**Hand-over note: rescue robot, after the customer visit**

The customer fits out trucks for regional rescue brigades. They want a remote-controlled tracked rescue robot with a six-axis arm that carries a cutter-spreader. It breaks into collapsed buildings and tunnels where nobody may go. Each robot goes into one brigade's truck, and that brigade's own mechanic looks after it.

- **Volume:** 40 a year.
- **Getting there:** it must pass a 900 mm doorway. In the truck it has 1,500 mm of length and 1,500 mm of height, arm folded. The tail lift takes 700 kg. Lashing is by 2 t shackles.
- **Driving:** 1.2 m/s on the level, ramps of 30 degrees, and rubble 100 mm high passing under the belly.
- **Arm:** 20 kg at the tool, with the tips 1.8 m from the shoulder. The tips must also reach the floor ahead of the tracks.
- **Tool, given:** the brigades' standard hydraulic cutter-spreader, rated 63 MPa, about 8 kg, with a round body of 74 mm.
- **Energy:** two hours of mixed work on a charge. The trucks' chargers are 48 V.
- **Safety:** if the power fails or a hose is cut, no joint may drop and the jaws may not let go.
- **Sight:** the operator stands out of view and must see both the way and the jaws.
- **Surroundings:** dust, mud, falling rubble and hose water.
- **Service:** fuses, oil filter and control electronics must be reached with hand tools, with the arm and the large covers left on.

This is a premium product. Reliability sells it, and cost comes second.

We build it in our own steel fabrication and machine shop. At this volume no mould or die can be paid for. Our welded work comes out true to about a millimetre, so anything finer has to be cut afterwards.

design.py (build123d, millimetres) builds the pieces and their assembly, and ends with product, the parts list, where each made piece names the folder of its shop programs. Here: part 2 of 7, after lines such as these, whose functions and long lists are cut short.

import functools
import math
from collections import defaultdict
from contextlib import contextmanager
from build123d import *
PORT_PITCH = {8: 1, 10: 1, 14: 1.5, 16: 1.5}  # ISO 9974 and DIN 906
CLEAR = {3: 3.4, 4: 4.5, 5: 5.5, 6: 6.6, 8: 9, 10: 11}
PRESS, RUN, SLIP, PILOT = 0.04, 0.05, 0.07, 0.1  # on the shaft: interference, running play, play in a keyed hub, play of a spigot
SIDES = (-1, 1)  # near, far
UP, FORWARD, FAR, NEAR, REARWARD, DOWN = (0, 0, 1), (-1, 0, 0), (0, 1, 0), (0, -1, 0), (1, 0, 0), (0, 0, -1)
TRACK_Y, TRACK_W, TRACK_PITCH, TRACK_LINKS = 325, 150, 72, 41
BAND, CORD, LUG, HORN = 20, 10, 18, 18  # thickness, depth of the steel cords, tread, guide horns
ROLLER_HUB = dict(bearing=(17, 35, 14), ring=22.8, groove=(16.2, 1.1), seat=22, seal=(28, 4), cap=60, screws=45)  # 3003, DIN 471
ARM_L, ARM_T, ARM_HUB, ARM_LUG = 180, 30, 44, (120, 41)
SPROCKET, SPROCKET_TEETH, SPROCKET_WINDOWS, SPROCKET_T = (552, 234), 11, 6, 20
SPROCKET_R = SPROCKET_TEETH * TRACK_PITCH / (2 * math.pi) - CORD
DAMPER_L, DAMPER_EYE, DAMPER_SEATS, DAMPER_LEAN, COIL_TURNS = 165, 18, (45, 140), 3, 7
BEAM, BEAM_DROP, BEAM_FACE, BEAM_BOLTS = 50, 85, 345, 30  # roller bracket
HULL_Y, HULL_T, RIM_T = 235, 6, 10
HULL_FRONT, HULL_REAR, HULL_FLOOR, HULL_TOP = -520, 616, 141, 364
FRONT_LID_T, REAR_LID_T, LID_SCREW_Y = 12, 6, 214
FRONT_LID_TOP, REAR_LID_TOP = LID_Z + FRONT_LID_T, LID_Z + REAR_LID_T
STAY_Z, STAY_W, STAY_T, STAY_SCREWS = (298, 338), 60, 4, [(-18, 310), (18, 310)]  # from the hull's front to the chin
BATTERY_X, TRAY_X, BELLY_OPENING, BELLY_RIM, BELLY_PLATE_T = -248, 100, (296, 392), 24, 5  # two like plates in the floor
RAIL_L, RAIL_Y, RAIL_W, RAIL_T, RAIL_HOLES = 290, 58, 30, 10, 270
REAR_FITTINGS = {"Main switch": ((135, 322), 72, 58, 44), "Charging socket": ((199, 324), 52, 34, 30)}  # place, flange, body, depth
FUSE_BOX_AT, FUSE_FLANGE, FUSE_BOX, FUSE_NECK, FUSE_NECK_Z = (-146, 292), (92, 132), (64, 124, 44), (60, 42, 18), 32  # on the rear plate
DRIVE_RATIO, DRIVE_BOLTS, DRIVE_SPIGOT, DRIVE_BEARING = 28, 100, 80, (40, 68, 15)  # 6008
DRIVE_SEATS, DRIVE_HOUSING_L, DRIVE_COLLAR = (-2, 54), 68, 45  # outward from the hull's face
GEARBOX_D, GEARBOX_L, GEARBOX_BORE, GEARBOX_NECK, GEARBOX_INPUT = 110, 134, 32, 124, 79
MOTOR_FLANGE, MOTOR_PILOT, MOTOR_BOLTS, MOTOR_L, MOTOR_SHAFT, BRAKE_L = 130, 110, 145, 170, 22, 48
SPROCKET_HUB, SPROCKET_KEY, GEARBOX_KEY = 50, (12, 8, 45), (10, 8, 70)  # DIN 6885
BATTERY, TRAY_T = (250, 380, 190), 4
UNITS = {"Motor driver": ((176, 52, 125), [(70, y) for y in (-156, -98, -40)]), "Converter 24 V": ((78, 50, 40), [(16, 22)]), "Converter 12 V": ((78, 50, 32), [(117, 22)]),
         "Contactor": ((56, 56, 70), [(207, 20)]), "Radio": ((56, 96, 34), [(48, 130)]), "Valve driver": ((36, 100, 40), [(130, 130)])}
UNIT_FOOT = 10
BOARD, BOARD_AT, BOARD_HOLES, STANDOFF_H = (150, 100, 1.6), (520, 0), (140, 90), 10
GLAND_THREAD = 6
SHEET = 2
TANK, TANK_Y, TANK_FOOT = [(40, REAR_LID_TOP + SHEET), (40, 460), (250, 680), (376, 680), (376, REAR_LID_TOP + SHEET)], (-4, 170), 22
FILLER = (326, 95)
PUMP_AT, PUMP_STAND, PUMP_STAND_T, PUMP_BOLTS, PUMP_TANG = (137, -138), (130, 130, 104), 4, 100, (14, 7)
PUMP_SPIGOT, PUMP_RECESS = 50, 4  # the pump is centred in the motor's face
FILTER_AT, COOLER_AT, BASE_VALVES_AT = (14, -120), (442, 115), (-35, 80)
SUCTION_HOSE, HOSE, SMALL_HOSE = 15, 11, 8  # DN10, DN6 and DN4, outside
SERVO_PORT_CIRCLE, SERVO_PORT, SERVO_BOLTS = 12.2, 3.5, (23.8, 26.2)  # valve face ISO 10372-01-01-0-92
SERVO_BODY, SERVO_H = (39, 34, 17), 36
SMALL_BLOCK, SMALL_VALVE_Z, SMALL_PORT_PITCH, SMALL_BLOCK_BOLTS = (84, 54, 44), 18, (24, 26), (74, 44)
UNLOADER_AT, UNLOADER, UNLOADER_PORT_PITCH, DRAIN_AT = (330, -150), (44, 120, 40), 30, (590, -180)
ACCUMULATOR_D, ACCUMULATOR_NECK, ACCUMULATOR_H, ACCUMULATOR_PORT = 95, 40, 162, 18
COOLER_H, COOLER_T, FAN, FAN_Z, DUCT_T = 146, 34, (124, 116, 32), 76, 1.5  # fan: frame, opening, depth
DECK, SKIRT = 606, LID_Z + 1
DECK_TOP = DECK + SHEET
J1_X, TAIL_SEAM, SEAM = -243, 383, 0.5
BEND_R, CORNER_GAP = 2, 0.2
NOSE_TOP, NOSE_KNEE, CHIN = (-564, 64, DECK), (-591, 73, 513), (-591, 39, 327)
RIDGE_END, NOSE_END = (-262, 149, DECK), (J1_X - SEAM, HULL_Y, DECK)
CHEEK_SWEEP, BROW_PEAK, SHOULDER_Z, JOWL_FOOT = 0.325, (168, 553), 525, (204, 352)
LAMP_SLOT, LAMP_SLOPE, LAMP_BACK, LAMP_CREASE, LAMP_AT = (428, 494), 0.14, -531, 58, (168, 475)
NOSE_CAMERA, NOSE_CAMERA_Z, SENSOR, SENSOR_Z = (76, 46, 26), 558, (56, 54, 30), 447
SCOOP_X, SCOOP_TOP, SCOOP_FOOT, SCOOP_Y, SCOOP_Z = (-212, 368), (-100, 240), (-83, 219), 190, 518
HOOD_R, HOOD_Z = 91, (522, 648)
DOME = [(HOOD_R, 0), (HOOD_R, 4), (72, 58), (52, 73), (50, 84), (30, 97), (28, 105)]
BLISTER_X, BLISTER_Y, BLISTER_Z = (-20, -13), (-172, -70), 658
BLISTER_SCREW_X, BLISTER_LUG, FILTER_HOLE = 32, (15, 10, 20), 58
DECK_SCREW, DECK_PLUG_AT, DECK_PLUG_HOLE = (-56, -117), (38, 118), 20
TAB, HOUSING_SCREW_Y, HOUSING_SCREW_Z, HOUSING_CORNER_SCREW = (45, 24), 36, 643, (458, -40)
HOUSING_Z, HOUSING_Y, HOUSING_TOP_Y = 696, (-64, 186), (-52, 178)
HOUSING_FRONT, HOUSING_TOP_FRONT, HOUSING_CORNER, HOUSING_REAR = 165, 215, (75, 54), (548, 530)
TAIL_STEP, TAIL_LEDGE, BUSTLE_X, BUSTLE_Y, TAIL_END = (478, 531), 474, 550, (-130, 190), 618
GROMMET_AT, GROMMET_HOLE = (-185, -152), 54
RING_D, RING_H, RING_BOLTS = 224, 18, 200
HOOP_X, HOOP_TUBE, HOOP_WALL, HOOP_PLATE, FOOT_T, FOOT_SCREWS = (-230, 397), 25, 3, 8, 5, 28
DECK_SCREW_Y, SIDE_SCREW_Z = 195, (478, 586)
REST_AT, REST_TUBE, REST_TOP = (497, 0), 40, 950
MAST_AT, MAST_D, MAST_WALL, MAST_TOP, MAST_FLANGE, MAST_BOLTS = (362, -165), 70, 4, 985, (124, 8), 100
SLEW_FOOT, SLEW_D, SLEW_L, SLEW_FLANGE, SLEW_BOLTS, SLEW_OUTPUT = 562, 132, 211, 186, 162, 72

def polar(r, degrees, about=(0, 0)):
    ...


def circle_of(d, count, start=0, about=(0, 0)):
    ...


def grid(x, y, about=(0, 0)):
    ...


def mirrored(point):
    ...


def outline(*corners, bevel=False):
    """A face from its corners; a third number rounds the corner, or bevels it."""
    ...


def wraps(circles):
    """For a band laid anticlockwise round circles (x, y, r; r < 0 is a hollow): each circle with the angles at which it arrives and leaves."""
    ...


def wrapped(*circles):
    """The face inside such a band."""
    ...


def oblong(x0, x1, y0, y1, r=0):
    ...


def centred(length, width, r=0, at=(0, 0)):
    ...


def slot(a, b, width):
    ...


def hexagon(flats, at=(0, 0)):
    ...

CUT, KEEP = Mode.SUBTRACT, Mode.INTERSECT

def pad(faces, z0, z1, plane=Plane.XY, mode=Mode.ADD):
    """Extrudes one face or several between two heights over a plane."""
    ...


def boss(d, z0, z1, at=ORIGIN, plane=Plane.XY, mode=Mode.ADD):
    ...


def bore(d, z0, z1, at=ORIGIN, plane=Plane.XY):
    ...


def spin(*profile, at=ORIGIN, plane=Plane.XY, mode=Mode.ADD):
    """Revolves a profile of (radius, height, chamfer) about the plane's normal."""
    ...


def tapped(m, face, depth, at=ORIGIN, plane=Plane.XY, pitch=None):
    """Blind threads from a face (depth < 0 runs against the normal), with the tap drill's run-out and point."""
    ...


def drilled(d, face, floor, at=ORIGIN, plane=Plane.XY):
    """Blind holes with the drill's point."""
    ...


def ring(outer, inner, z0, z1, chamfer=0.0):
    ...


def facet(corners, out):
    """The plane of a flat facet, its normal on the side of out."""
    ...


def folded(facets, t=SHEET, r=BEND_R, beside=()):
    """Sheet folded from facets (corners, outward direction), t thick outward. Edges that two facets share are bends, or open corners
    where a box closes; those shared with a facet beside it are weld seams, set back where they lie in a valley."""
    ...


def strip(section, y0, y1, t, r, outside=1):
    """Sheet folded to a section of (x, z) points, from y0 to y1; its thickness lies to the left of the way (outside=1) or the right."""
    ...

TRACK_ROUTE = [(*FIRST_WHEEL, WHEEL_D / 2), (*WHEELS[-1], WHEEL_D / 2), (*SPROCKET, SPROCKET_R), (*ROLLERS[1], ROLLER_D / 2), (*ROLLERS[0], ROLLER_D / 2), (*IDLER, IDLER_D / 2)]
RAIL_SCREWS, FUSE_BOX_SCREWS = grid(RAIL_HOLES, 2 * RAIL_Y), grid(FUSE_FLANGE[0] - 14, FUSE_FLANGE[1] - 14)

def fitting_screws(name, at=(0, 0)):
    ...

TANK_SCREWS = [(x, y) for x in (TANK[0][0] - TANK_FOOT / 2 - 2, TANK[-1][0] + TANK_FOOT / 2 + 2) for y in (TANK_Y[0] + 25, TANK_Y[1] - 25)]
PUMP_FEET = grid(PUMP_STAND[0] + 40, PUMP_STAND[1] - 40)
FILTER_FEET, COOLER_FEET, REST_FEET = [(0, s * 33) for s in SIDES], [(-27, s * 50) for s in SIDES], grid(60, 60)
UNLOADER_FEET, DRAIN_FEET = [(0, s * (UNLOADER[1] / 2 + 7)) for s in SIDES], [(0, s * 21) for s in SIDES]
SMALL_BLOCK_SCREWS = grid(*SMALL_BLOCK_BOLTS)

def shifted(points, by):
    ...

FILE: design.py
def make_roller_bracket():
    """A beam from the hull with a post up between the two rollers; z points away from the hull."""
    half, post = BEAM / 2, TRACK_Y - HULL_Y
    with BuildPart() as part:
        pad(oblong(-half, half, -half, half), 0, BEAM_FACE - HULL_Y)
        pad(wrapped((half, half, 0), (0, BEAM_DROP, 18), (-half, half, 0)), post - ARM_T / 2, post + ARM_T / 2)
        pad(oblong(8 - half, half - 8, 26, post + 10, 9), -half, half, Plane.YZ, CUT)
        bore(ROLLER_HUB["seat"], 0, BEAM_FACE, [(0, BEAM_DROP)])
        tapped(8, 0, 16, [(0, s * BEAM_BOLTS / 2) for s in SIDES])
    return part.part


def damper_eye(z, to):
    boss(24, -DAMPER_EYE / 2, DAMPER_EYE / 2, [(0, z)], Plane.XZ)
    boss(15, z, to)
    bore(10.1, -DAMPER_EYE, DAMPER_EYE, [(0, z)], Plane.XZ)


DAMPER_PISTON, BUMP_RUBBER = (80, 90), DAMPER_SEATS[1] - 6


def make_damper_body(sizes):
    seat, r, top = DAMPER_SEATS[0], (sizes["coil"] + sizes["wire"]) / 2, BUMP_RUBBER - sizes["bump"]
    floor, roof = DAMPER_PISTON[0] - sizes["bump"] - 4, DAMPER_PISTON[1] + sizes["rebound"]
    with BuildPart() as part:
        spin((0, 22), (13, 22, 3), (13, seat - 6), (r, seat - 6, 1), (r, seat), (14, seat), (14, top, 1), (5.05, top), (5.05, roof), (10, roof), (10, floor), (0, floor))
        damper_eye(0, 23)
    return part.part


def make_damper_rod(sizes):
    seat, r, (z0, z1) = DAMPER_SEATS[1], (sizes["coil"] + sizes["wire"]) / 2, DAMPER_PISTON
    with BuildPart() as part:
        spin((0, z0), (9.95, z0), (9.95, z1), (5, z1), (5, BUMP_RUBBER), (10, BUMP_RUBBER), (13, seat), (r, seat), (r, seat + 4, 1), (0, seat + 4))  # with the bump rubber under the seat
        damper_eye(DAMPER_L, seat + 2)
    return part.part


def make_damper_spring(sizes):
    length = DAMPER_SEATS[1] - DAMPER_SEATS[0]
    lead = length / COIL_TURNS
    with BuildPart() as part:
        path = Edge.make_helix(lead, length, sizes["coil"] / 2)
        add(Solid.sweep(Face(Wire.make_circle(sizes["wire"] / 2, Plane(path @ 0, z_dir=path % 0))), path, is_frenet=True))
        boss(2 * sizes["coil"], 0, length, mode=KEEP)  # ground ends
    return part.part


def track_stations(phase):
    """Planes on the track's inner face, one a link: x along the track, y outward. A link lies on the sprocket's rearmost gap."""
    spans, route = [], wraps(TRACK_ROUTE)
    for (c, a, b), (d, e, _) in zip(route, route[1:] + route[:1]):
        spans += [(math.radians(b - a) * (c[2] + CORD), c, a, b), (math.dist(polar(c[2], b, c), polar(d[2], e, d)), c, b, b)]
    total = sum(span[0] for span in spans)
    start = sum(span[0] for span in spans[:4]) + math.radians(-spans[4][2] % 360) * (SPROCKET_R + CORD)
    for k in range(TRACK_LINKS):
        s = (start + (k - TRACK_LINKS // 2 + phase) * TRACK_PITCH) % total
        for length, c, a, b in spans:
            if s <= length:
                break
            s -= length
        angle = a + (b - a) * s / length
        yield Pos(*polar(s * (a == b), angle + 90, polar(c[2], angle, c))) * Rot(0, 0, angle - 90)


def make_track():
    half = TRACK_W / 2

    def tooth(base, tip, y0, y1):
        return outline((-base / 2, y0), (base / 2, y0), (tip / 2, y1), (-tip / 2, y1))

    with BuildPart() as horns:
        pad(tooth(34, 12, 4, -HORN), -29, 29)
        pad(centred(60, 30, at=(0, -25.8)), -17, 17, mode=CUT)
    with BuildPart() as lug:
        pad(tooth(44, 15, BAND - 5, BAND + LUG), 24, half)
        pad(tooth(34, 12, BAND - 5, BAND + LUG - 6), -6, 24)
    with BuildPart() as part:
        pad(wrapped(*[(x, y, r + BAND) for x, y, r in TRACK_ROUTE]), -half, half)
        pad(wrapped(*[(x, y, r + BAND + 4) for x, y, r in TRACK_ROUTE]), -3, 3)
        pad(wrapped(*TRACK_ROUTE), -half, half, mode=CUT)
        pad([at * centred(30, 22) for at in track_stations(0.5)], -12, 12, mode=CUT)  # pockets for the sprocket's teeth
        add([at * piece for at in track_stations(0) for piece in (horns.part, lug.part)] + [at * Rot(0, 180, 0) * lug.part for at in track_stations(0.5)])
    return part.part


# ---------------------------------------------------------------- Track drive; z points away from the hull's face
SPROCKET_SEAT = TRACK_Y - HULL_Y - SPROCKET_T / 2
SHAFT_END, SHAFT_GROOVE = -HULL_T - GEARBOX_L, 30.3  # DIN 471
KEY_Z = (SPROCKET_SEAT + SPROCKET_HUB / 2 - 1, -70)


def make_sprocket():
    d, (key, key_h, _), step = DRIVE_BEARING[0], SPROCKET_KEY, 360 / SPROCKET_TEETH
    window = outline((52, 0, 6), (76, -20, 6), (97, 0, 6), (76, 20, 6))
    with BuildPart() as part:
        pad(wrapped(*[c for k in range(SPROCKET_TEETH) for c in ((*polar(SPROCKET_R + 16, k * step), -27), (*polar(SPROCKET_R + 2, (k + 0.5) * step), 7))]), 0, SPROCKET_T)
        spin((0, SPROCKET_T), (46, SPROCKET_T), (46, SPROCKET_T + 5, 1), (38, SPROCKET_T + 5), (38, SPROCKET_HUB, 2), (0, SPROCKET_HUB))
        pad([Rot(0, 0, 360 * k / SPROCKET_WINDOWS) * window for k in range(SPROCKET_WINDOWS)], 0, SPROCKET_T, mode=CUT)
        spin((0, 0), (d / 2 + 1, 0), (d / 2, 1), (d / 2, SPROCKET_HUB - 1), (d / 2 + 1, SPROCKET_HUB), (0, SPROCKET_HUB), mode=CUT)
        pad(oblong(0, d / 2 + key_h - 4.7, -(key + SLIP) / 2, (key + SLIP) / 2), 0, SPROCKET_HUB, mode=CUT)
    return part.part


def make_drive_housing():
    outer, spigot = DRIVE_BEARING[1] - 0.02, (DRIVE_SPIGOT - PILOT) / 2  # N7 for the bearings
    with BuildPart() as part:
        spin((outer / 2, -5, 0.5), (spigot, -5, 0.5), (spigot, 0), (DRIVE_BOLTS / 2 + 9, 0, 0.5), (DRIVE_BOLTS / 2 + 9, 12, 1), (41, 12), (41, DRIVE_HOUSING_L, 1.5),
             (31, DRIVE_HOUSING_L, 0.8), (31, DRIVE_HOUSING_L - 9), (29, DRIVE_HOUSING_L - 9), (29, DRIVE_SEATS[1]), (outer / 2, DRIVE_SEATS[1]))
        bore(CLEAR[8], 0, 12, circle_of(DRIVE_BOLTS, 6, 30))
    return part.part


def keyway(key, r, z, depth=5):
    pad(slot((0, z - (key[2] - key[0]) / 2), (0, z + (key[2] - key[0]) / 2), key[0]), r - depth, r + 5, Plane.YZ, CUT)


def make_drive_shaft():
    d, small, end = DRIVE_BEARING[0] / 2, (GEARBOX_BORE - RUN / 2) / 2, SPROCKET_SEAT + SPROCKET_HUB - 1
    with BuildPart() as part:
        spin((0, SHAFT_END - 6), (small, SHAFT_END - 6, 1), (small, SHAFT_END - 1.6), (SHAFT_GROOVE / 2, SHAFT_END - 1.6), (SHAFT_GROOVE / 2, SHAFT_END), (small, SHAFT_END), (small, DRIVE_SEATS[0] + 1), (d, DRIVE_SEATS[0] + 1, 0.5), (d, DRIVE_SEATS[1]),
             (DRIVE_COLLAR / 2, DRIVE_SEATS[1], 0.5), (DRIVE_COLLAR / 2, SPROCKET_SEAT, 0.5), (d - SLIP / 2, SPROCKET_SEAT), (d - SLIP / 2, end, 1), (8.5, end), (8.5, end + 5), (10, end + 5), (10, end + 32, 1.5), (0, end + 32))
        keyway(SPROCKET_KEY, d, KEY_Z[0])
        keyway(GEARBOX_KEY, GEARBOX_BORE / 2, KEY_Z[1])
    return part.part


def make_ring(outer, inner, length, chamfer=0.3):
    with BuildPart() as part:
        ring(outer, inner, 0, length, chamfer)
    return part.part


def make_key(key):
    with BuildPart() as part:
        pad(slot((0, (key[0] - key[2]) / 2), (0, (key[2] - key[0]) / 2), key[0]), 0, key[1], Plane.YZ)
    return part.part


GEARBOX_INLET = Plane((-GEARBOX_NECK, 0, -HULL_T - GEARBOX_INPUT), (0, 1, 0), (-1, 0, 0))  # the motor's face


def make_gearbox_case():
    with BuildPart() as part:
        spin((0, SHAFT_END + 1), (GEARBOX_D / 2, SHAFT_END + 1, 4), (GEARBOX_D / 2, -HULL_T - 22), (GEARBOX_D / 2 + 2, -HULL_T - 20), (GEARBOX_D / 2 + 2, -HULL_T), (33.9, -HULL_T), (33.9, DRIVE_SEATS[0], 0.5), (0, DRIVE_SEATS[0]))
        boss(GEARBOX_D - 8, -GEARBOX_NECK, -14, plane=GEARBOX_INLET)
        pad(centred(MOTOR_FLANGE, MOTOR_FLANGE, 12), -16, 0, GEARBOX_INLET)
        bore(56, SHAFT_END, 0)
        bore(MOTOR_PILOT, -5, 0, plane=GEARBOX_INLET)
        bore(40.4, -GEARBOX_NECK, -7.9, plane=GEARBOX_INLET)
        bore(30, -8, 0, plane=GEARBOX_INLET)
        bore(8, -16, 0, circle_of(MOTOR_BOLTS, 4, 45), GEARBOX_INLET)
        tapped(8, -HULL_T, -15, circle_of(DRIVE_BOLTS, 6, 30))
    return part.part


def make_gearbox_output():
    with BuildPart() as part:
        spin((GEARBOX_BORE / 2, SHAFT_END), (27.9, SHAFT_END), (27.9, -HULL_T), (23, -HULL_T), (23, DRIVE_SEATS[0]), (GEARBOX_BORE / 2, DRIVE_SEATS[0], 0.5))
        pad(oblong(0, GEARBOX_BORE / 2 + 3.3, -GEARBOX_KEY[0] / 2, GEARBOX_KEY[0] / 2), SHAFT_END, 0, mode=CUT)
    return part.part


def make_gearbox_input():
    with BuildPart() as part:
        boss(40.2, 28 - GEARBOX_NECK, -8)
        bore(MOTOR_SHAFT, -52, -8)
        pad(oblong(0, MOTOR_SHAFT / 2 + 2.8, -3, 3), -52, -8, mode=CUT)
    return part.part


def make_track_motor():
    with BuildPart() as part:
        pad(centred(MOTOR_FLANGE, MOTOR_FLANGE, 12), 0, 12)
        boss(MOTOR_PILOT - PILOT, -4, 0)
        spin((0, 12), (62, 12), (62, MOTOR_L, 3), (0, MOTOR_L))
        pad(centred(20, 44, 3, (-68, 0)), MOTOR_L - 60, MOTOR_L - 16)  # terminal box
        spin((0, -4), (12.6, -4), (12.6, 20), (35, 20), (35, MOTOR_L - 20), (12.6, MOTOR_L - 20), (12.6, MOTOR_L), (0, MOTOR_L), mode=CUT)
        bore(CLEAR[8], 0, 12, circle_of(MOTOR_BOLTS, 4, 45))
    return part.part


def make_track_rotor():
    end = MOTOR_L + BRAKE_L
    with BuildPart() as part:
        spin((0, -50), (MOTOR_SHAFT / 2, -50, 1), (MOTOR_SHAFT / 2, -5), (12.55, -5), (12.55, 20.2), (34.4, 20.2), (34.4, MOTOR_L - 20.2), (12.55, MOTOR_L - 20.2), (12.55, MOTOR_L), (10, MOTOR_L), (10, end), (5, end), (5, end + 14), (0, end + 14))
        pad(oblong(0, MOTOR_SHAFT / 2 + 2.5, -3, 3), -46, -14)  # key, DIN 6885
    return part.part


def make_track_brake():
    with BuildPart() as part:
        spin((10.2, 0.5), (20, 0.5), (20, 0), (62, 0), (62, 8), (56, 8), (56, 16), (62, 16), (62, BRAKE_L, 2), (10.2, BRAKE_L))
    return part.part


def make_track_encoder():
    with BuildPart() as part:
        spin((0, 16), (5.2, 16), (5.2, 0.5), (12, 0.5), (12, 0), (29, 0), (29, 28, 2), (0, 28))
    return part.part


# ---------------------------------------------------------------- Electrics
def unit_feet(name):
    return [(s * (UNITS[name][0][0] + UNIT_FOOT) / 2, 0) for s in SIDES]


def make_tray():
    front, rear = (TRAY_X + s * RAIL_L / 2 for s in SIDES)
    with BuildPart() as part:
        pad(outline(*across((front, 186, 6), (172, 186, 6), (172, 74, 8), (rear, 74, 6))), 0, TRAY_T)
        bore(CLEAR[6], 0, TRAY_T, shifted(RAIL_SCREWS, (TRAY_X, 0)))
        bore(4, 0, TRAY_T, [p for name, (_, places) in UNITS.items() for at in places for p in shifted(unit_feet(name), at)])
    return part.part


def make_unit(name):
    """An electrical unit on its foot, with two terminal blocks on top."""
    length, width, height = UNITS[name][0]
    with BuildPart() as part:
        pad(centred(length + 2 * UNIT_FOOT, width, 3), 0, 3)
        pad(centred(length, width, 3), 3, height - 8)
        pad([centred(length / 4, 28, 1, (s * length / 4, 0)) for s in SIDES], height - 8, height)
        if name == "Motor driver":
            pad([centred(5, 12, at=(k * 12, width / 2)) for k in range(-6, 7)], 6, height, mode=CUT)  # cooling fins
        bore(CLEAR[4], 0, 3, unit_feet(name))
    return part.part


def make_battery():
    length, width, height = BATTERY
    with BuildPart() as part:
        pad(centred(RAIL_L, 2 * RAIL_Y + RAIL_W, 4), 0, 4)
        pad(centred(length, width, 10), 0, height - 6)
        pad(centred(length + 4, width + 4, 12), height - 6, height)
        pad(centred(24, 70, 3, (length / 2 + 10, 120)), height - 60, height - 25)  # socket
        bore(CLEAR[6], 0, 4, RAIL_SCREWS)
    return part.part


def make_rear_fitting(name):
    """The main switch with its knob, or the charging socket with its cap."""
    _, flange, body, depth = REAR_FITTINGS[name]
    with BuildPart() as part:
        pad(centred(flange, flange, 6), 0, 6)
        spin((0, -depth), (body / 2, -depth, 2), (body / 2, 0), (body / 2 - 2, 0), (body / 2 - 2, 22, 2), (0, 22))
        if name == "Main switch":
            pad(centred(body - 10, 12, 5), 22, 40)
        bore(CLEAR[5], 0, 6, fitting_screws(name))
    return part.part


def make_fuse_box():
    """Its lid comes off with two thumb screws; the leads are potted into the neck."""
    (width, height, depth), (*neck, length) = FUSE_BOX, FUSE_NECK
    with BuildPart() as part:
        pad(centred(*FUSE_FLANGE, 6), 0, 6)
        pad(centred(width - 2, height - 2, 5), 6, depth - 14)
        pad(centred(width, height, 6), depth - 14, depth)
        boss(14, depth, depth + 7, [(0, s * (height / 2 - 12)) for s in SIDES])
        pad(centred(*neck, 6, (0, FUSE_NECK_Z)), -length, 0)
        bore(CLEAR[5], 0, 6, FUSE_BOX_SCREWS)
    return part.part


def make_control_board():
    with BuildPart() as part:
        pad(centred(*BOARD[:2]), 0, BOARD[2])
        bore(3.2, 0, BOARD[2], grid(*BOARD_HOLES))
    return part.part


def make_standoff():
    with BuildPart() as part:
        pad(hexagon(5.5), 0, STANDOFF_H)
        boss(3, -TRAY_T, 0)
        bore(3, STANDOFF_H - 6, STANDOFF_H)
    return part.part


def make_gland(m=20):
    with BuildPart() as part:
        boss(m, -GLAND_THREAD, 0)
        pad(hexagon(m + 4), 0, 6)
        boss(m, 6, 9)
        pad(hexagon(m + 4), 9, 17)
        spin((0, 17), (m / 2 + 1.5, 17), (m / 2 + 1.5, 23, 3), (0, 23))
        bore(m - 7, -GLAND_THREAD, 23)
    return part.part


# ---------------------------------------------------------------- Power unit
TANK_PORTS = {"return": (290, 556), "drain": (200, REAR_LID_TOP + 19), "level": (225, 560)}  # M16, in the near wall
TANK_SUCTION, BOSS_H, STRAINER_H = (340, REAR_LID_TOP + 52), 10, 10  # M24, as the filler
TANK_WALL = [(x + dx, z + dz) for (x, z), (dx, dz) in zip(TANK, ((-4, 0), (-4, 2), (-2, 4), (4, 4), (4, 0)))]


def make_tank_tub():
    """Floor and far wall; the floor runs on as feet."""
    (x0, z), x1, (y0, y1) = TANK[0], TANK[-1][0], TANK_Y
    with BuildPart() as part:
        folded([([(x0 - 4, y0 - SHEET, z), (x1 + 4, y0 - SHEET, z), (x1 + 4, y1, z), (x0 - 4, y1, z)], (0, 0, -1)), ([(x, y1, h) for x, h in TANK_WALL], (0, 1, 0))])
        pad(oblong(x0 - TANK_FOOT - 2, x1 + TANK_FOOT + 2, y0 + 10, y1 - 10, 5), z - SHEET, z)
        bore(CLEAR[6], z - SHEET, z, TANK_SCREWS)
    return part.part


def make_tank_wall():
    with BuildPart() as part:
        pad(outline(*TANK_WALL), 0, SHEET)
        bore(16 + 6.3, 0, SHEET, TANK_PORTS.values())
        bore(24 + 6.3, 0, SHEET, [TANK_SUCTION])
    return part.part


def make_tank_roof():
    with BuildPart() as part:
        strip(TANK, TANK_Y[0], TANK_Y[1], SHEET, BEND_R)
        pad(centred(600, 2 * BEND_R, at=(200, TANK_Y[1])), 0, TANK[0][1] + BEND_R, mode=CUT)  # clear of the tub's bend
        bore(24 + 6.3, TANK[2][1], TANK[2][1] + SHEET, [FILLER])
    return part.part


def make_tank_boss(m):
    r = m / 2
    with BuildPart() as part:
        spin((r, -4), (r + 3, -4, 0.5), (r + 3, 0), (r + 7, 0), (r + 7, BOSS_H, 1), (r, BOSS_H))
    return part.part


def make_breather():
    """With a wing to turn it by, and the dipstick."""
    with BuildPart() as part:
        spin((0, -150), (2.5, -150, 1), (2.5, -12), (12, -12), (12, 0), (17, 0), (17, 9, 2), (0, 9))
        pad(centred(32, 7, 3), 9, 20)
    return part.part


def make_strainer():
    """Screws into the tank from outside, and comes out for cleaning; the suction elbow screws into it."""
    with BuildPart() as part:
        spin((0, -110), (10.5, -110, 1), (10.5, -12), (12, -12), (12, 0), (0, 0))
        pad(hexagon(32), 0, STRAINER_H)
        bore(16, STRAINER_H - 13, STRAINER_H)
        bore(12, -106, 0)
    return part.part


def make_level_switch():
    with BuildPart() as part:
        spin((0, -70), (6.5, -70, 2), (6.5, -30), (4, -30), (4, -12), (8, -12), (8, 0), (9, 0), (9, 28, 1), (0, 28))
        pad(hexagon(22), 0, 8)
    return part.part


def make_pump_stand():
    (length, width, height), t = PUMP_STAND, PUMP_STAND_T
    x = length / 2
    with BuildPart() as part:
        strip([(-x - 30, 0), (-x, 0), (-x, height - t), (x, height - t), (x, 0), (x + 30, 0)], -width / 2, width / 2, t, t)
        bore(PUMP_SPIGOT + 1, 10, height)
        bore(CLEAR[8], 10, height, circle_of(PUMP_BOLTS, 4, 45))
        bore(CLEAR[6], 0, t, PUMP_FEET)
    return part.part

def make_pump_motor():
    with BuildPart() as part:
        spin((0, 0), (72, 0), (72, 18), (66, 20), (66, 195, 4), (46, 195), (46, 220, 5), (0, 220))
        pad([Rot(0, 0, 20 * k) * centred(6, 4, at=(68, 0)) for k in range(18)], 30, 175)  # cooling ribs
        tapped(8, 0, 14, circle_of(PUMP_BOLTS, 4, 45))
        spin((0, 0), (12.6, 0), (12.6, 30), (35, 30), (35, 175), (12.6, 175), (12.6, 192), (0, 192), mode=CUT)
        bore(PUMP_SPIGOT, 0, PUMP_RECESS)
    return part.part


def make_pump_rotor():
    with BuildPart() as part:
        spin((0, PUMP_RECESS + 0.2), (12.55, PUMP_RECESS + 0.2), (12.55, 30.2), (34.4, 30.2), (34.4, 174.8), (12.55, 174.8), (12.55, 191.8), (0, 191.8))
        pad(centred(PUMP_TANG[0] + 0.4, PUMP_TANG[1] + 0.2), 0, 26, mode=CUT)
    return part.part


PUMP_NOSE = PUMP_STAND_T + PUMP_RECESS
PUMP_PORTS = [Plane((0, s * 38, -48), (1, 0, 0), (0, s, 0)) for s in SIDES]


def make_pump():
    with BuildPart() as part:
        pad(centred(90, 90, 10), -10, 0)
        pad(centred(54, 76, 12), -82, -10)
        spin((0, 0), ((PUMP_SPIGOT - RUN) / 2, 0), ((PUMP_SPIGOT - RUN) / 2, PUMP_NOSE - 0.5, 0.5), (0, PUMP_NOSE - 0.5))
        spin((0, -70), (8.05, -70), (8.05, -56), (15.1, -56), (15.1, -40), (8.05, -40), (8.05, PUMP_NOSE), (0, PUMP_NOSE), mode=CUT)
        bore(CLEAR[8], -10, 0, circle_of(PUMP_BOLTS, 4, 45))
        for port, m in zip(PUMP_PORTS, (14, 16)):
            bore(m, -14, 0, plane=port)
    return part.part


def make_pump_gear():
    """The driven gear on its shaft, whose tang plugs into the motor's."""
    with BuildPart() as part:
        spin((0, -69.8), (8, -69.8), (8, -55.9), (15, -55.9), (15, -40.1), (8, -40.1), (8, PUMP_NOSE), (0, PUMP_NOSE))
        pad(centred(*PUMP_TANG), PUMP_NOSE, 28)
    return part.part


FILTER_PORTS = [Plane((x, s * 25, 44), (0, 0, 1), (0, s, 0)) for x, s in ((0, -1), (-16, 1), (16, 1))]  # in, and two out
COOLER_PORTS = [*(Plane((0, -70, z), REARWARD, NEAR) for z in (105, 65)), Plane.XY.offset(COOLER_H).shift_origin((0, 57, COOLER_H)), Plane.XY.offset(COOLER_H).shift_origin((0, -45, COOLER_H))]  # three in, and out


def make_filter():
    with BuildPart() as part:
        pad(centred(44, 82, 6), 0, 6)
        pad(centred(58, 50, 4), 6, 62)
        spin((0, 62), (21, 62), (21, 250, 6), (0, 250))
        pad(hexagon(19), 250, 262)
        bore(CLEAR[6], 0, 6, FILTER_FEET)
        for port in FILTER_PORTS:
            bore(14, -13, 0, plane=port)
    return part.part


UNLOADER_PORTS = [(0, k * UNLOADER_PORT_PITCH) for k in (-1.5, -0.5, 1.5)]  # from the pump, to the filter, to the cooler
ACCUMULATOR_AT = (0, UNLOADER_PORT_PITCH / 2)
UNLOADER_UNITS = [((-12, 22), 32, 48), ((26, 22), 22, 40)]  # solenoid and pressure sensor: place, diameter, length


def make_unloader():
    """Sends the oil of pump and accumulator to the cooler until its solenoid is on. Then the pump charges the accumulator over a check valve,
    and the sensor's reading sets the pump's speed; the relief valve stays shut in ordinary work."""
    length, width, height = UNLOADER
    with BuildPart() as part:
        pad(centred(length, width + 28, 6), 0, 5)
        pad(centred(length, width, 2), 5, height)
        for at, d, size in UNLOADER_UNITS:
            boss(d, 0, length / 2 + size, [at], Plane.YZ)
        bore(14, height - 13, height, UNLOADER_PORTS)
        bore(ACCUMULATOR_PORT, height - 15, height, [ACCUMULATOR_AT])
        bore(CLEAR[6], 0, 5, UNLOADER_FEET)
    return part.part


def make_accumulator():
    """A welded shell on a long stud, with the gas valve's cap on top."""
    r, neck, top = ACCUMULATOR_D / 2, ACCUMULATOR_NECK, ACCUMULATOR_H - 18
    with BuildPart() as part:
        with BuildSketch(Plane.XZ):
            add(outline((0, neck), (r, neck, r - 10), (r, top, r - 10), (0, top)))
        revolve(axis=Axis.Z)
        spin((0, -12), (ACCUMULATOR_PORT / 2, -12, 1), (ACCUMULATOR_PORT / 2, 0), (12, 0), (12, ACCUMULATOR_H, 2), (0, ACCUMULATOR_H))
        pad(hexagon(27), neck - 14, neck)
    return part.part


DRAIN_PORT, DRAIN_NOSE = Plane((-14, 0, 20), FAR, FORWARD), (18, 46)


def make_drain_valve():
    """Opens when a hose is screwed on in place of its cap."""
    (d, length), z = DRAIN_NOSE, DRAIN_PORT.origin.Z
    with BuildPart() as part:
        pad(centred(28, 56, 5), 0, 5)
        pad(centred(28, 28, 2), 5, z + 14)
        boss(d, 0, length, [(0, z)], Plane.YZ)
        pad(hexagon(d + 4, (0, z)), length - 12, length, Plane.YZ)
        bore(14, -13, 0, plane=DRAIN_PORT)
        bore(CLEAR[6], 0, 5, DRAIN_FEET)
    return part.part


def make_cooler():
    with BuildPart() as part:
        pad(oblong(-37, 17, -70, 70, 3), 0, 3)
        pad(centred(COOLER_T, 140, 3), 3, COOLER_H)
        pad([centred(110, 5, at=(0, 27 + 9 * k)) for k in range(12)], -17, 17, Plane.YZ, CUT)  # air ways
        for port in COOLER_PORTS:
            bore(14, -13, 0, plane=port)
        bore(CLEAR[6], 0, 3, COOLER_FEET)
    return part.part


def make_cooler_fan():
    frame, opening, depth = FAN
    with BuildPart() as part:
        pad(centred(frame, frame, 6), 0, depth)
        bore(opening, 0, depth)
        boss(44, 2, depth)
        pad([Rot(0, 0, 90 * k + 45) * centred(42, 4, at=(40, 0)) for k in range(4)], depth - 3, depth)
        pad([Rot(0, 0, 360 * k / 7) * outline((18, -6), (53, -15, 4), (53, 15, 4), (18, 6)) for k in range(7)], 12, 15)
    return part.part


SERVO_SCREWS, SERVO_PORTS = grid(*SERVO_BOLTS), circle_of(SERVO_PORT_CIRCLE, 4)  # A, P, B, T
SMALL_VALVE_FACES = [Plane((s * SMALL_BLOCK[0] / 2, 0, SMALL_VALVE_Z), (0, s, 0), (s, 0, 0)) for s in SIDES]
SMALL_PORTS = {(row, s): (row * SMALL_PORT_PITCH[0], s * SMALL_PORT_PITCH[1] / 2) for row in (-1, 0, 1) for s in SIDES}
SMALL_PLUGS = [Plane((0, s * SMALL_BLOCK[1] / 2, SMALL_VALVE_Z - s * SERVO_PORT_CIRCLE / 2), REARWARD, (0, s, 0)) for s in SIDES]


def slanted(d, mouth, end):
    """A drilling from a face to a point inside."""
    way = Vector(end) - Vector(mouth)
    drilled(d, -d, way.length, plane=Plane(mouth, z_dir=way))


def make_small_manifold():
    """A valve on each end, with its A and B in the row of ports beside it. Pressure (near port of the middle row) and return (far port)
    run through the block to the P and the T of both."""
    (length, width, height), r = SMALL_BLOCK, SERVO_PORT_CIRCLE / 2
    with BuildPart() as part:
        pad(centred(length, width), 0, height)
        tapped(10, height, -10, SMALL_PORTS.values(), pitch=PORT_PITCH[10])
        for s, face, plug in zip(SIDES, SMALL_VALVE_FACES, SMALL_PLUGS):
            tapped(4, 0, -9.5, SERVO_SCREWS, face)
            for lane in SIDES:
                drilled(5, height, SMALL_VALVE_Z - 3, [SMALL_PORTS[s, lane]])
                slanted(SERVO_PORT, (s * length / 2, lane * r, SMALL_VALVE_Z), (*SMALL_PORTS[s, lane], SMALL_VALVE_Z))
            bore(SERVO_PORT, -length / 2, length / 2, [(0, plug.origin.Z)], Plane.YZ)
            drilled(5, height, plug.origin.Z - 3, [SMALL_PORTS[0, s]])
            drilled(4.5, 0, -width / 2 - 2, plane=plug)
            tapped(8, 0, -9.5, plane=plug, pitch=PORT_PITCH[8])
        bore(CLEAR[4], 0, height, SMALL_BLOCK_SCREWS)
    return part.part


def make_servo_valve():
    """Its O-rings lie in the recesses round the four ports. The centred spool shuts P and opens A and B to T,
    so that what a counterbalance valve lets off goes to the tank, and the cylinder's other side refills from there."""
    (length, width, height), (a, _, b, t) = SERVO_BODY, SERVO_PORTS
    with BuildPart() as part:
        pad(centred(length, width, 2), 0, height)
        spin((0, height), (13.5, height), (13.5, SERVO_H, 3), (0, SERVO_H))
        bore(CLEAR[4], 0, height, SERVO_SCREWS)
        spin((0, 0), (3.4, 0), (3.4, 1.1), (SERVO_PORT / 2, 1.1), (SERVO_PORT / 2, 6), (0, 6), at=SERVO_PORTS, mode=CUT)
        pad([slot(port, t, 2) for port in (a, b)], 4, 6, mode=CUT)
    return part.part


def make_hose_end(m=14):
    """Straight adapter, swivel nut and ferrule."""
    with BuildPart() as part:
        boss(m, -0.8 * m, 0)
        pad(hexagon(m + 3), 0, 0.6 * m)
        boss(m, 0.6 * m, 0.8 * m)
        pad(hexagon(m + 4), 0.8 * m, 1.9 * m)
        spin((0, 1.9 * m), (m / 2 + 1, 1.9 * m, 1), (m / 2 + 1, 3.4 * m, 1), (0, 3.4 * m))
        bore(0.4 * m, -m, 4 * m)
    return part.part


def make_port_plug(m):
    with BuildPart() as part:
        spin((0, -11), (m / 2, -11, 0.8), (m / 2, 0), (m / 2 + 2.5, 0), (m / 2 + 2.5, 3, 0.6), (0, 3))
        pad(hexagon(m / 2), -4, 3, mode=CUT)
    return part.part


ELBOWS = {10: (24, 34), 14: (36, 50), 16: (36, 50)}  # by the port's thread: height and length


def make_hose_elbow(m=14, hose=HOSE):
    """Adapter, swivel nut, bent tube and ferrule; the hose leaves along x."""
    (height, length), tube = ELBOWS[m], hose / 2 - 1
    r, ferrule, flats, stud = (height / 3, hose / 2 + 2, hose + 7, 11) if m > 10 else (height / 3, hose / 2 + 1.5, hose + 4, 8)
    with BuildPart() as part:
        boss(m, -stud, 0)
        pad(hexagon(m + 3), 0, height / 6 + 1)
        boss(hose + 2, height / 6 + 1, height / 6 + 3)
        pad(hexagon(flats), height / 6 + 3, height - r)
        add(Solid.revolve(Face(Wire.make_circle(tube, Plane.XY.offset(height - r))), 90, Axis((r, 0, height - r), (0, 1, 0))))
        spin((0, r), (tube, r), (tube, r + 8), (ferrule, r + 8, 1), (ferrule, length, 1), (0, length), at=[(0, height)], plane=Plane.YZ)
    return part.part


# ---------------------------------------------------------------- Cover frame and travel rest
HOOP_TOP = DECK - HOOP_PLATE
POST_FEET = (FRONT_LID_TOP + FOOT_T, REAR_LID_TOP + FOOT_T)
RING_SCREWS = circle_of(RING_BOLTS, 12, 15)
MAST_SCREWS = circle_of(MAST_BOLTS, 8)


def make_square_tube(size, wall, z0, z1):
    with BuildPart() as part:
        pad(centred(size, size, wall + 1), z0, z1)
        pad(centred(size - 2 * wall, size - 2 * wall, 1), z0, z1, mode=CUT)
    return part.part


def make_hoop_post(foot, screws):
    with BuildPart() as part:
        pad(centred(HOOP_TUBE, HOOP_TUBE), foot, HOOP_TOP)
        tapped(5, HOOP_TUBE / 2, -10, [(0, z) for z in screws], Plane.YZ)
    return part.part


def make_hoop_foot():
    with BuildPart() as part:
        pad(oblong(-FOOT_SCREWS - 11, FOOT_SCREWS + 11, -16, HULL_Y - LID_SCREW_Y, 4), 0, FOOT_T)
        bore(CLEAR[8], 0, FOOT_T, [(s * FOOT_SCREWS, 0) for s in SIDES])
    return part.part


def make_hoop_head():
    x = HOOP_X[0] - J1_X
    with BuildPart() as part:
        boss(RING_D, 0, HOOP_PLATE)
        pad(centred(HOOP_TUBE, 2 * HULL_Y - 4, 3, (x, 0)), 0, HOOP_PLATE)
        bore(SLEW_D + 6, 0, HOOP_PLATE)
        bore(5, 0, HOOP_PLATE, RING_SCREWS + [(x, s * DECK_SCREW_Y) for s in SIDES])
    return part.part


def make_mast_seat():
    with BuildPart() as part:
        boss(MAST_BOLTS + 18, 0, HOOP_PLATE)
        bore(28, 0, HOOP_PLATE)
        bore(6, 0, HOOP_PLATE, MAST_SCREWS)
    return part.part


def make_rest_foot():
    with BuildPart() as part:
        pad(centred(80, 80, 6), 0, FOOT_T)
        bore(CLEAR[6], 0, FOOT_T, REST_FEET)
        bore(12, 0, FOOT_T)
    return part.part


def make_rest_pad():
    """A ribbed tube plug with a thick head."""
    with BuildPart() as part:
        pad(centred(REST_TUBE - 2 * HOOP_WALL, REST_TUBE - 2 * HOOP_WALL, 1), -18, 0)
        pad(centred(REST_TUBE, REST_TUBE, 4), 0, 14)
    return part.part


# ---------------------------------------------------------------- Nose cover; facets of the far side, each with its outward direction
def on_cheek(y, z):
    """A point of the swept front, which runs back from the edge of the nose's spine."""
    edge = CHIN[1] + (NOSE_KNEE[1] - CHIN[1]) * (z - CHIN[2]) / (NOSE_KNEE[2] - CHIN[2])
    return (CHIN[0] + CHEEK_SWEEP * ((y or edge) - edge), y or edge, z)


def lamp_sill(k):
    """Lower (0) or upper (1) edge of the lamp's recess: at the spine, at the crease, and at the side."""
    inner = on_cheek(None, LAMP_SLOT[k])
    outer = on_cheek(HULL_Y, inner[2] + LAMP_SLOPE * (HULL_Y - inner[1]))
    return inner, (LAMP_BACK, inner[1] + LAMP_CREASE, inner[2] + LAMP_SLOPE * LAMP_CREASE), (LAMP_BACK, *outer[1:]), outer


PEAK, SHOULDER, HEM = on_cheek(*BROW_PEAK), on_cheek(HULL_Y, SHOULDER_Z), on_cheek(HULL_Y, SKIRT + 9)
SILL, LINTEL = lamp_sill(0), lamp_sill(1)


def across(*half):
    return [*half, *(mirrored(p) for p in half[::-1])]


NOSE = {
    "spine": [(across(NOSE_TOP, RIDGE_END, NOSE_END), UP), (across(NOSE_TOP, NOSE_KNEE), FORWARD), (across(NOSE_KNEE, CHIN), FORWARD)],
    "flank": [([NOSE_TOP, RIDGE_END, NOSE_KNEE], FAR), ([NOSE_KNEE, RIDGE_END, NOSE_END], UP)],
    "gusset": [([NOSE_KNEE, NOSE_END, PEAK], UP)],
    "side": [([SHOULDER, NOSE_END, (*NOSE_END[:2], SKIRT), (HEM[0] + 10, HULL_Y, SKIRT), HEM], FAR), ([PEAK, NOSE_END, SHOULDER], UP)],
    "brow": [([NOSE_KNEE, PEAK, SHOULDER, LINTEL[3], LINTEL[0]], FORWARD)],
    "jowl": [([SILL[0], SILL[3], HEM, on_cheek(JOWL_FOOT[0] + 4, SKIRT), on_cheek(*JOWL_FOOT), CHIN], FORWARD)],
    "pocket": [([SILL[1], SILL[2], LINTEL[2], LINTEL[1]], FORWARD), ([SILL[0], SILL[1], LINTEL[1], LINTEL[0]], FORWARD)],
    "sill": [(list(SILL), UP)],
    "lintel": [(list(LINTEL), DOWN)],
}
FACE = Plane((CHIN[0], 0, SENSOR_Z), NEAR, FORWARD)  # inner faces of the nose: z points out
FOREHEAD = Plane((NOSE_KNEE[0] + (NOSE_TOP[0] - NOSE_KNEE[0]) * (NOSE_CAMERA_Z - NOSE_KNEE[2]) / (DECK - NOSE_KNEE[2]), 0, NOSE_CAMERA_Z), NEAR, facet(*NOSE["spine"][1]).z_dir)


def cover_panel(cover, name):
    folded(cover[name], beside=[f for other, facets in cover.items() if other != name for f in facets])


def handed(shape, side):
    return shape if side > 0 else mirror(shape, Plane.XZ)


def make_nose_spine():
    with BuildPart() as part:
        cover_panel(NOSE, "spine")
        bore(SLEW_D + 8, DECK, DECK_TOP, [(J1_X, 0)])
        bore(CLEAR[5], DECK, DECK_TOP, [p for p in shifted(RING_SCREWS, (J1_X, 0)) if p[0] < J1_X])
        pad(centred(*SENSOR[:2], 6), 0, SHEET, FACE, CUT)
        pad(centred(*NOSE_CAMERA[:2], 6), 0, SHEET, FOREHEAD, CUT)
    return part.part


def make_nose_stay():
    """Welded behind the chin; it takes a knock on the nose to the hull."""
    with BuildPart() as part:
        strip([(HULL_FRONT, STAY_Z[0]), (HULL_FRONT, STAY_Z[1]), (CHIN[0], STAY_Z[1])], -STAY_W / 2, STAY_W / 2, STAY_T, STAY_T)
        bore(CLEAR[6], HULL_FRONT - STAY_T, HULL_FRONT, STAY_SCREWS, Plane.YZ)
    return part.part


def make_nose_panel(name, side):
    with BuildPart() as part:
        cover_panel(NOSE, name)
        if name == "lintel":
            split(bisect_by=Plane(Vector(*LINTEL[2]) - (0, SHEET * LAMP_SLOPE, 0), z_dir=(0, -1, -LAMP_SLOPE)))  # its edge meets the side
        if name == "pocket":
            bore(16.5, LAMP_BACK - SHEET, LAMP_BACK, [LAMP_AT], Plane.YZ)
    return handed(part.part, side)


POCKET_SCREWS = [(s * 15, 0) for s in SIDES]


def make_window_tray(size):
    """Welded behind a window of the nose; its rim lies at z = 0."""
    x, y, z = size[0] / 2 + SHEET, size[1] / 2 + SHEET, -size[2] - SHEET
    floor = [(-x, -y, z), (x, -y, z), (x, y, z), (-x, y, z)]
    with BuildPart() as part:
        folded([(floor, DOWN), *(([a, b, (*b[:2], 0), (*a[:2], 0)], (a[0] + b[0], a[1] + b[1], 0)) for a, b in zip(floor, floor[1:] + floor[:1]))])
        bore(CLEAR[4], z - SHEET, z, POCKET_SCREWS)
        bore(10, z - SHEET, z)
    return part.part


def make_visor():
    x, y = NOSE_CAMERA[0] / 2 + 1, NOSE_CAMERA[1] / 2 + 1
    with BuildPart() as part:
        folded([([(-x, y, 0), (x, y, 0), (x, y, 22), (-x, y, 22)], FAR), *(([(s * x, y, 0), (s * x, y, 22), (s * x, y - 14, 14), (s * x, y - 18, 0)], (s, 0, 0)) for s in SIDES)])
    return part.part


def make_nose_camera():
    width, height, depth = NOSE_CAMERA
    with BuildPart() as part:
        pad(centred(width - 2, height - 2, 6), 0, depth + 6)
        pad(outline((-height, depth + 6), (height / 2, depth + 6), (height / 2, depth + 20), (-height / 2, depth + 7)), -width / 2 + 5, width / 2 - 5, Plane.YZ)
        pad(centred(width, height - 2), 0, 2 * depth, mode=KEEP)
        spin((0, depth + 6), (9, depth + 6), (9, depth + 17, 1), (6, depth + 17), (6, depth + 15), (0, depth + 16))
        tapped(4, 0, 8, POCKET_SCREWS)
    return part.part


def make_obstacle_sensor():
    with BuildPart() as part:
        pad(centred(SENSOR[0] - 8, SENSOR[1] - 14, 4), 0, 14)
        bore(15, 12.5, 14, [(s * 11, 0) for s in SIDES])
        tapped(4, 0, 7, POCKET_SCREWS)
    return part.part


def make_lamp():
    with BuildPart() as part:
        spin((0, -14), (8, -14), (8, 0), (24, 0, 2), (26, 12), (26, 34, 2), (21, 40), (18, 40), (18, 36), (0, 36))
        bore(6, -14, -4)
    return part.part


def make_lamp_lens():
    with BuildPart() as part:
        boss(36, 0, 4)
        add(Pos(0, 0, 2) * Solid.make_sphere(17, angle1=0))
    return part.part


# ---------------------------------------------------------------- Middle cover
MID_X = (J1_X + SEAM, TAIL_SEAM - SEAM)
SCOOP_RIM = [(SCOOP_X[0], HULL_Y, DECK), (SCOOP_TOP[0], SCOOP_Y, DECK), (SCOOP_TOP[1], SCOOP_Y, DECK), (SCOOP_X[1], HULL_Y, DECK)]
SCOOP_KEEL = [(x, HULL_Y, SCOOP_Z) for x in SCOOP_FOOT]
MIDDLE = {
    "deck": [(across((MID_X[0], HULL_Y, DECK), *SCOOP_RIM, (MID_X[1], HULL_Y, DECK)), UP)],
    "side": [([(MID_X[0], HULL_Y, SKIRT), (MID_X[0], HULL_Y, DECK), SCOOP_RIM[0], *SCOOP_KEEL, SCOOP_RIM[3], (MID_X[1], HULL_Y, DECK), (MID_X[1], HULL_Y, SKIRT)], FAR)],
    "scoop": [([SCOOP_KEEL[0], SCOOP_RIM[1], SCOOP_RIM[2], SCOOP_KEEL[1]], FAR), ([SCOOP_RIM[0], SCOOP_RIM[1], SCOOP_KEEL[0]], FAR), ([SCOOP_RIM[2], SCOOP_RIM[3], SCOOP_KEEL[1]], FAR)],
}


def make_deck():
    with BuildPart() as part:
        cover_panel(MIDDLE, "deck")
        pad([oblong(x0, x1, -HULL_Y - SHEET, HULL_Y + SHEET) for x0, x1 in ((MID_X[0], SCOOP_X[0] - 4), (SCOOP_X[1] + 4, MID_X[1]))], DECK, DECK_TOP)  # its ends lie on the sides
        for d, points in ((SLEW_D + 8, [(J1_X, 0)]), (2 * HOOD_R + 0.1, [PUMP_AT]), (GROMMET_HOLE, [GROMMET_AT]), (FILTER_HOLE, [FILTER_AT]), (28, [MAST_AT]), (DECK_PLUG_HOLE, [DECK_PLUG_AT]),
                          (CLEAR[5], [p for p in shifted(RING_SCREWS, (J1_X, 0)) if p[0] > J1_X] + [(HOOP_X[0], s * DECK_SCREW_Y) for s in SIDES] + [DECK_SCREW]),
                          (CLEAR[6], [p for p in shifted(MAST_SCREWS, MAST_AT) if p[0] < TAIL_SEAM])):
            bore(d, DECK, DECK_TOP, points)
        pad(oblong(HOUSING_FRONT + 4, TAIL_SEAM + 10, TANK_Y[0] - 5, TANK_Y[1] + 5, 3), DECK, DECK_TOP, mode=CUT)
    return part.part


def make_middle_side(side):
    with BuildPart() as part:
        cover_panel(MIDDLE, "side")
        bore(CLEAR[5], -HULL_Y - SHEET, -HULL_Y, [(HOOP_X[0], SIDE_SCREW_Z[0])], Plane.XZ)
    return handed(part.part, side)


def make_scoop(side):
    """The near one is notched for the hood."""
    lean = math.atan2(HULL_Y - SCOOP_Y, DECK - SCOOP_Z)
    with BuildPart() as part:
        cover_panel(MIDDLE, "scoop")
        if side < 0:
            centre = (PUMP_AT[0], -PUMP_AT[1], DECK + (SCOOP_Y + PUMP_AT[1]) / math.tan(lean))
            with BuildSketch(Plane(centre, REARWARD, facet(*MIDDLE["scoop"][0]).z_dir)):
                Ellipse(HOOD_R + 0.3, (HOOD_R + 0.3) / math.sin(lean))
            extrude(amount=SHEET, mode=CUT)
    return handed(part.part, side)


def make_hood_skirt():
    with BuildPart() as part:
        ring(2 * HOOD_R, 2 * HOOD_R - 3, *HOOD_Z)
    return part.part


def make_hood_dome():
    with BuildPart() as part:
        with BuildSketch(Plane.XZ) as section:
            add(outline((0, -10), (HOOD_R, -10), *[(r, z, 5) for r, z in DOME[1:]], (0, DOME[-1][1])))
        revolve(axis=Axis.Z)
        offset(amount=-1.5, openings=part.faces().sort_by(Axis.Z)[0])
        split(bisect_by=Plane.XY)
    return part.part


BLISTER_SCREW = (BLISTER_SCREW_X, DECK_TOP + BLISTER_LUG[2] - 8)


def make_blister():
    """Comes off with two screws; the filter's bowl and element then lift out through the deck."""
    (x0, x1), (y0, y1) = BLISTER_X, BLISTER_Y
    ends = [PUMP_AT[0] - math.sqrt((HOOD_R + 0.4) ** 2 - min(abs(y - PUMP_AT[1]), abs(y + s * SHEET - PUMP_AT[1])) ** 2) for s, y in zip(SIDES, BLISTER_Y)]
    with BuildPart() as part:
        folded([([(x1, y0, BLISTER_Z), (ends[0], y0, BLISTER_Z), (ends[1], y1, BLISTER_Z), (x1, y1, BLISTER_Z)], UP),
                ([(x0, y0, DECK_TOP), (x1, y0, BLISTER_Z), (x1, y1, BLISTER_Z), (x0, y1, DECK_TOP)], FORWARD),
                *(([(x0, y, DECK_TOP), (x1, y, BLISTER_Z), (end, y, BLISTER_Z), (end, y, DECK_TOP)], (0, s, 0)) for s, y, end in zip(SIDES, BLISTER_Y, ends))])
        bore(2 * HOOD_R + 0.8, BLISTER_Z, BLISTER_Z + SHEET, [PUMP_AT])
        bore(CLEAR[5], -y1 - SHEET, SHEET - y0, [BLISTER_SCREW], Plane.XZ)
    return part.part


def make_blister_lug():
    width, t, height = BLISTER_LUG
    with BuildPart() as part:
        pad(centred(width, t), 0, height)
        bore(5, -t, t, [(0, BLISTER_SCREW[1] - DECK_TOP)], Plane.XZ)
    return part.part


def make_cover_tab():
    """Welded inside one cover, and held by a screw of the next."""
    length, width = TAB
    with BuildPart() as part:
        pad(oblong(width / 2 - length, width / 2, -width / 2, width / 2, 4), 0, SHEET)
        bore(CLEAR[5], 0, SHEET)
    return part.part


def make_deck_plug():
    r = DECK_PLUG_HOLE / 2
    with BuildPart() as part:
        spin((0, -4), (r - 1, -4), (r + 0.5, -1), (r + 0.5, 0), (r, 0), (r, SHEET), (r + 6, SHEET), (r + 6, SHEET + 2, 1.2), (7, SHEET + 2), (7, SHEET + 4, 1), (0, SHEET + 4))
        bore(2 * r - 3, -4, SHEET)
    return part.part


def housing_walls(top, foot, open_at):
    """A lid and the walls round it, but for the one at the seam."""
    top, foot = [(*p, HOUSING_Z) for p in top], [(*p, DECK_TOP) for p in foot]
    middle = sum((Vector(*p) for p in top), Vector()) / len(top)
    walls = [[foot[k - 1], foot[k], top[k], top[k - 1]] for k in range(len(top)) if k != open_at]
    folded([(top, UP), *((wall, tuple((Vector(*wall[2]) + Vector(*wall[3])) / 2 - middle)) for wall in walls)])


def make_tank_housing():
    (near, far), (top_near, top_far), (dx, dy), x = HOUSING_Y, HOUSING_TOP_Y, HOUSING_CORNER, MID_X[1]
    with BuildPart() as part:
        housing_walls([(x, top_far), (HOUSING_TOP_FRONT, top_far), (HOUSING_TOP_FRONT, top_near + 0.75 * dy), (HOUSING_TOP_FRONT + 0.75 * dx, top_near), (x, top_near)],
                      [(x, far), (HOUSING_FRONT, far), (HOUSING_FRONT, near + dy), (HOUSING_FRONT + dx, near), (x, near)], 0)
        bore(72, HOUSING_Z, HOUSING_Z + SHEET, [FILLER])
    return part.part


FILLER_SCREWS = circle_of(86, 6)


def make_filler_collar():
    with BuildPart() as part:
        spin((36, 0), (52, 0), (52, 18, 1), (36, 18, 0.5))
        tapped(4, 18, -8, FILLER_SCREWS)
    return part.part


def make_filler_lid():
    with BuildPart() as part:
        spin((0, -3), (35.9, -3, 0.5), (35.9, 0), (50, 0), (50, 5, 2), (36, 5), (36, 8, 1), (0, 8))
        bore(CLEAR[4], 0, 8, FILLER_SCREWS)
    return part.part


def make_half_ring():
    with BuildPart() as part:
        ring(RING_D, SLEW_D + 6, 0, RING_H)
        pad(oblong(-RING_D, SEAM, -RING_D, RING_D), 0, RING_H, mode=CUT)
        bore(CLEAR[5], 0, RING_H, [p for p in RING_SCREWS if p[0] > 0])
    return part.part


def make_grommet(hole, t):
    r = hole / 2
    with BuildPart() as part:
        spin((r - 3, -3), (r + 4, -3, 1), (r + 4, 0), (r, 0), (r, t), (r + 4, t), (r + 4, t + 5, 2), (r - 3, t + 5, 2))
    return part.part


# ---------------------------------------------------------------- Tail cover
TAIL_X = TAIL_SEAM + SEAM
BUSTLE_FOOT = BUSTLE_X + TAIL_STEP[1] - TAIL_STEP[0]
TAIL_SLOPE = Plane((BUSTLE_FOOT, 0, TAIL_LEDGE + SHEET), FAR, (DECK - TAIL_LEDGE - SHEET, 0, BUSTLE_FOOT - BUSTLE_X))  # x across, y up the slope
LEDGE_EDGE, AIR_SLOT = TAIL_STEP[1] + 20, 8
DUCT_X, DUCT_Y = COOLER_AT[0] + COOLER_T / 2 + FAN[2] + 1 + DUCT_T, [COOLER_AT[1] + s * (FAN[0] / 2 + 3) for s in SIDES]
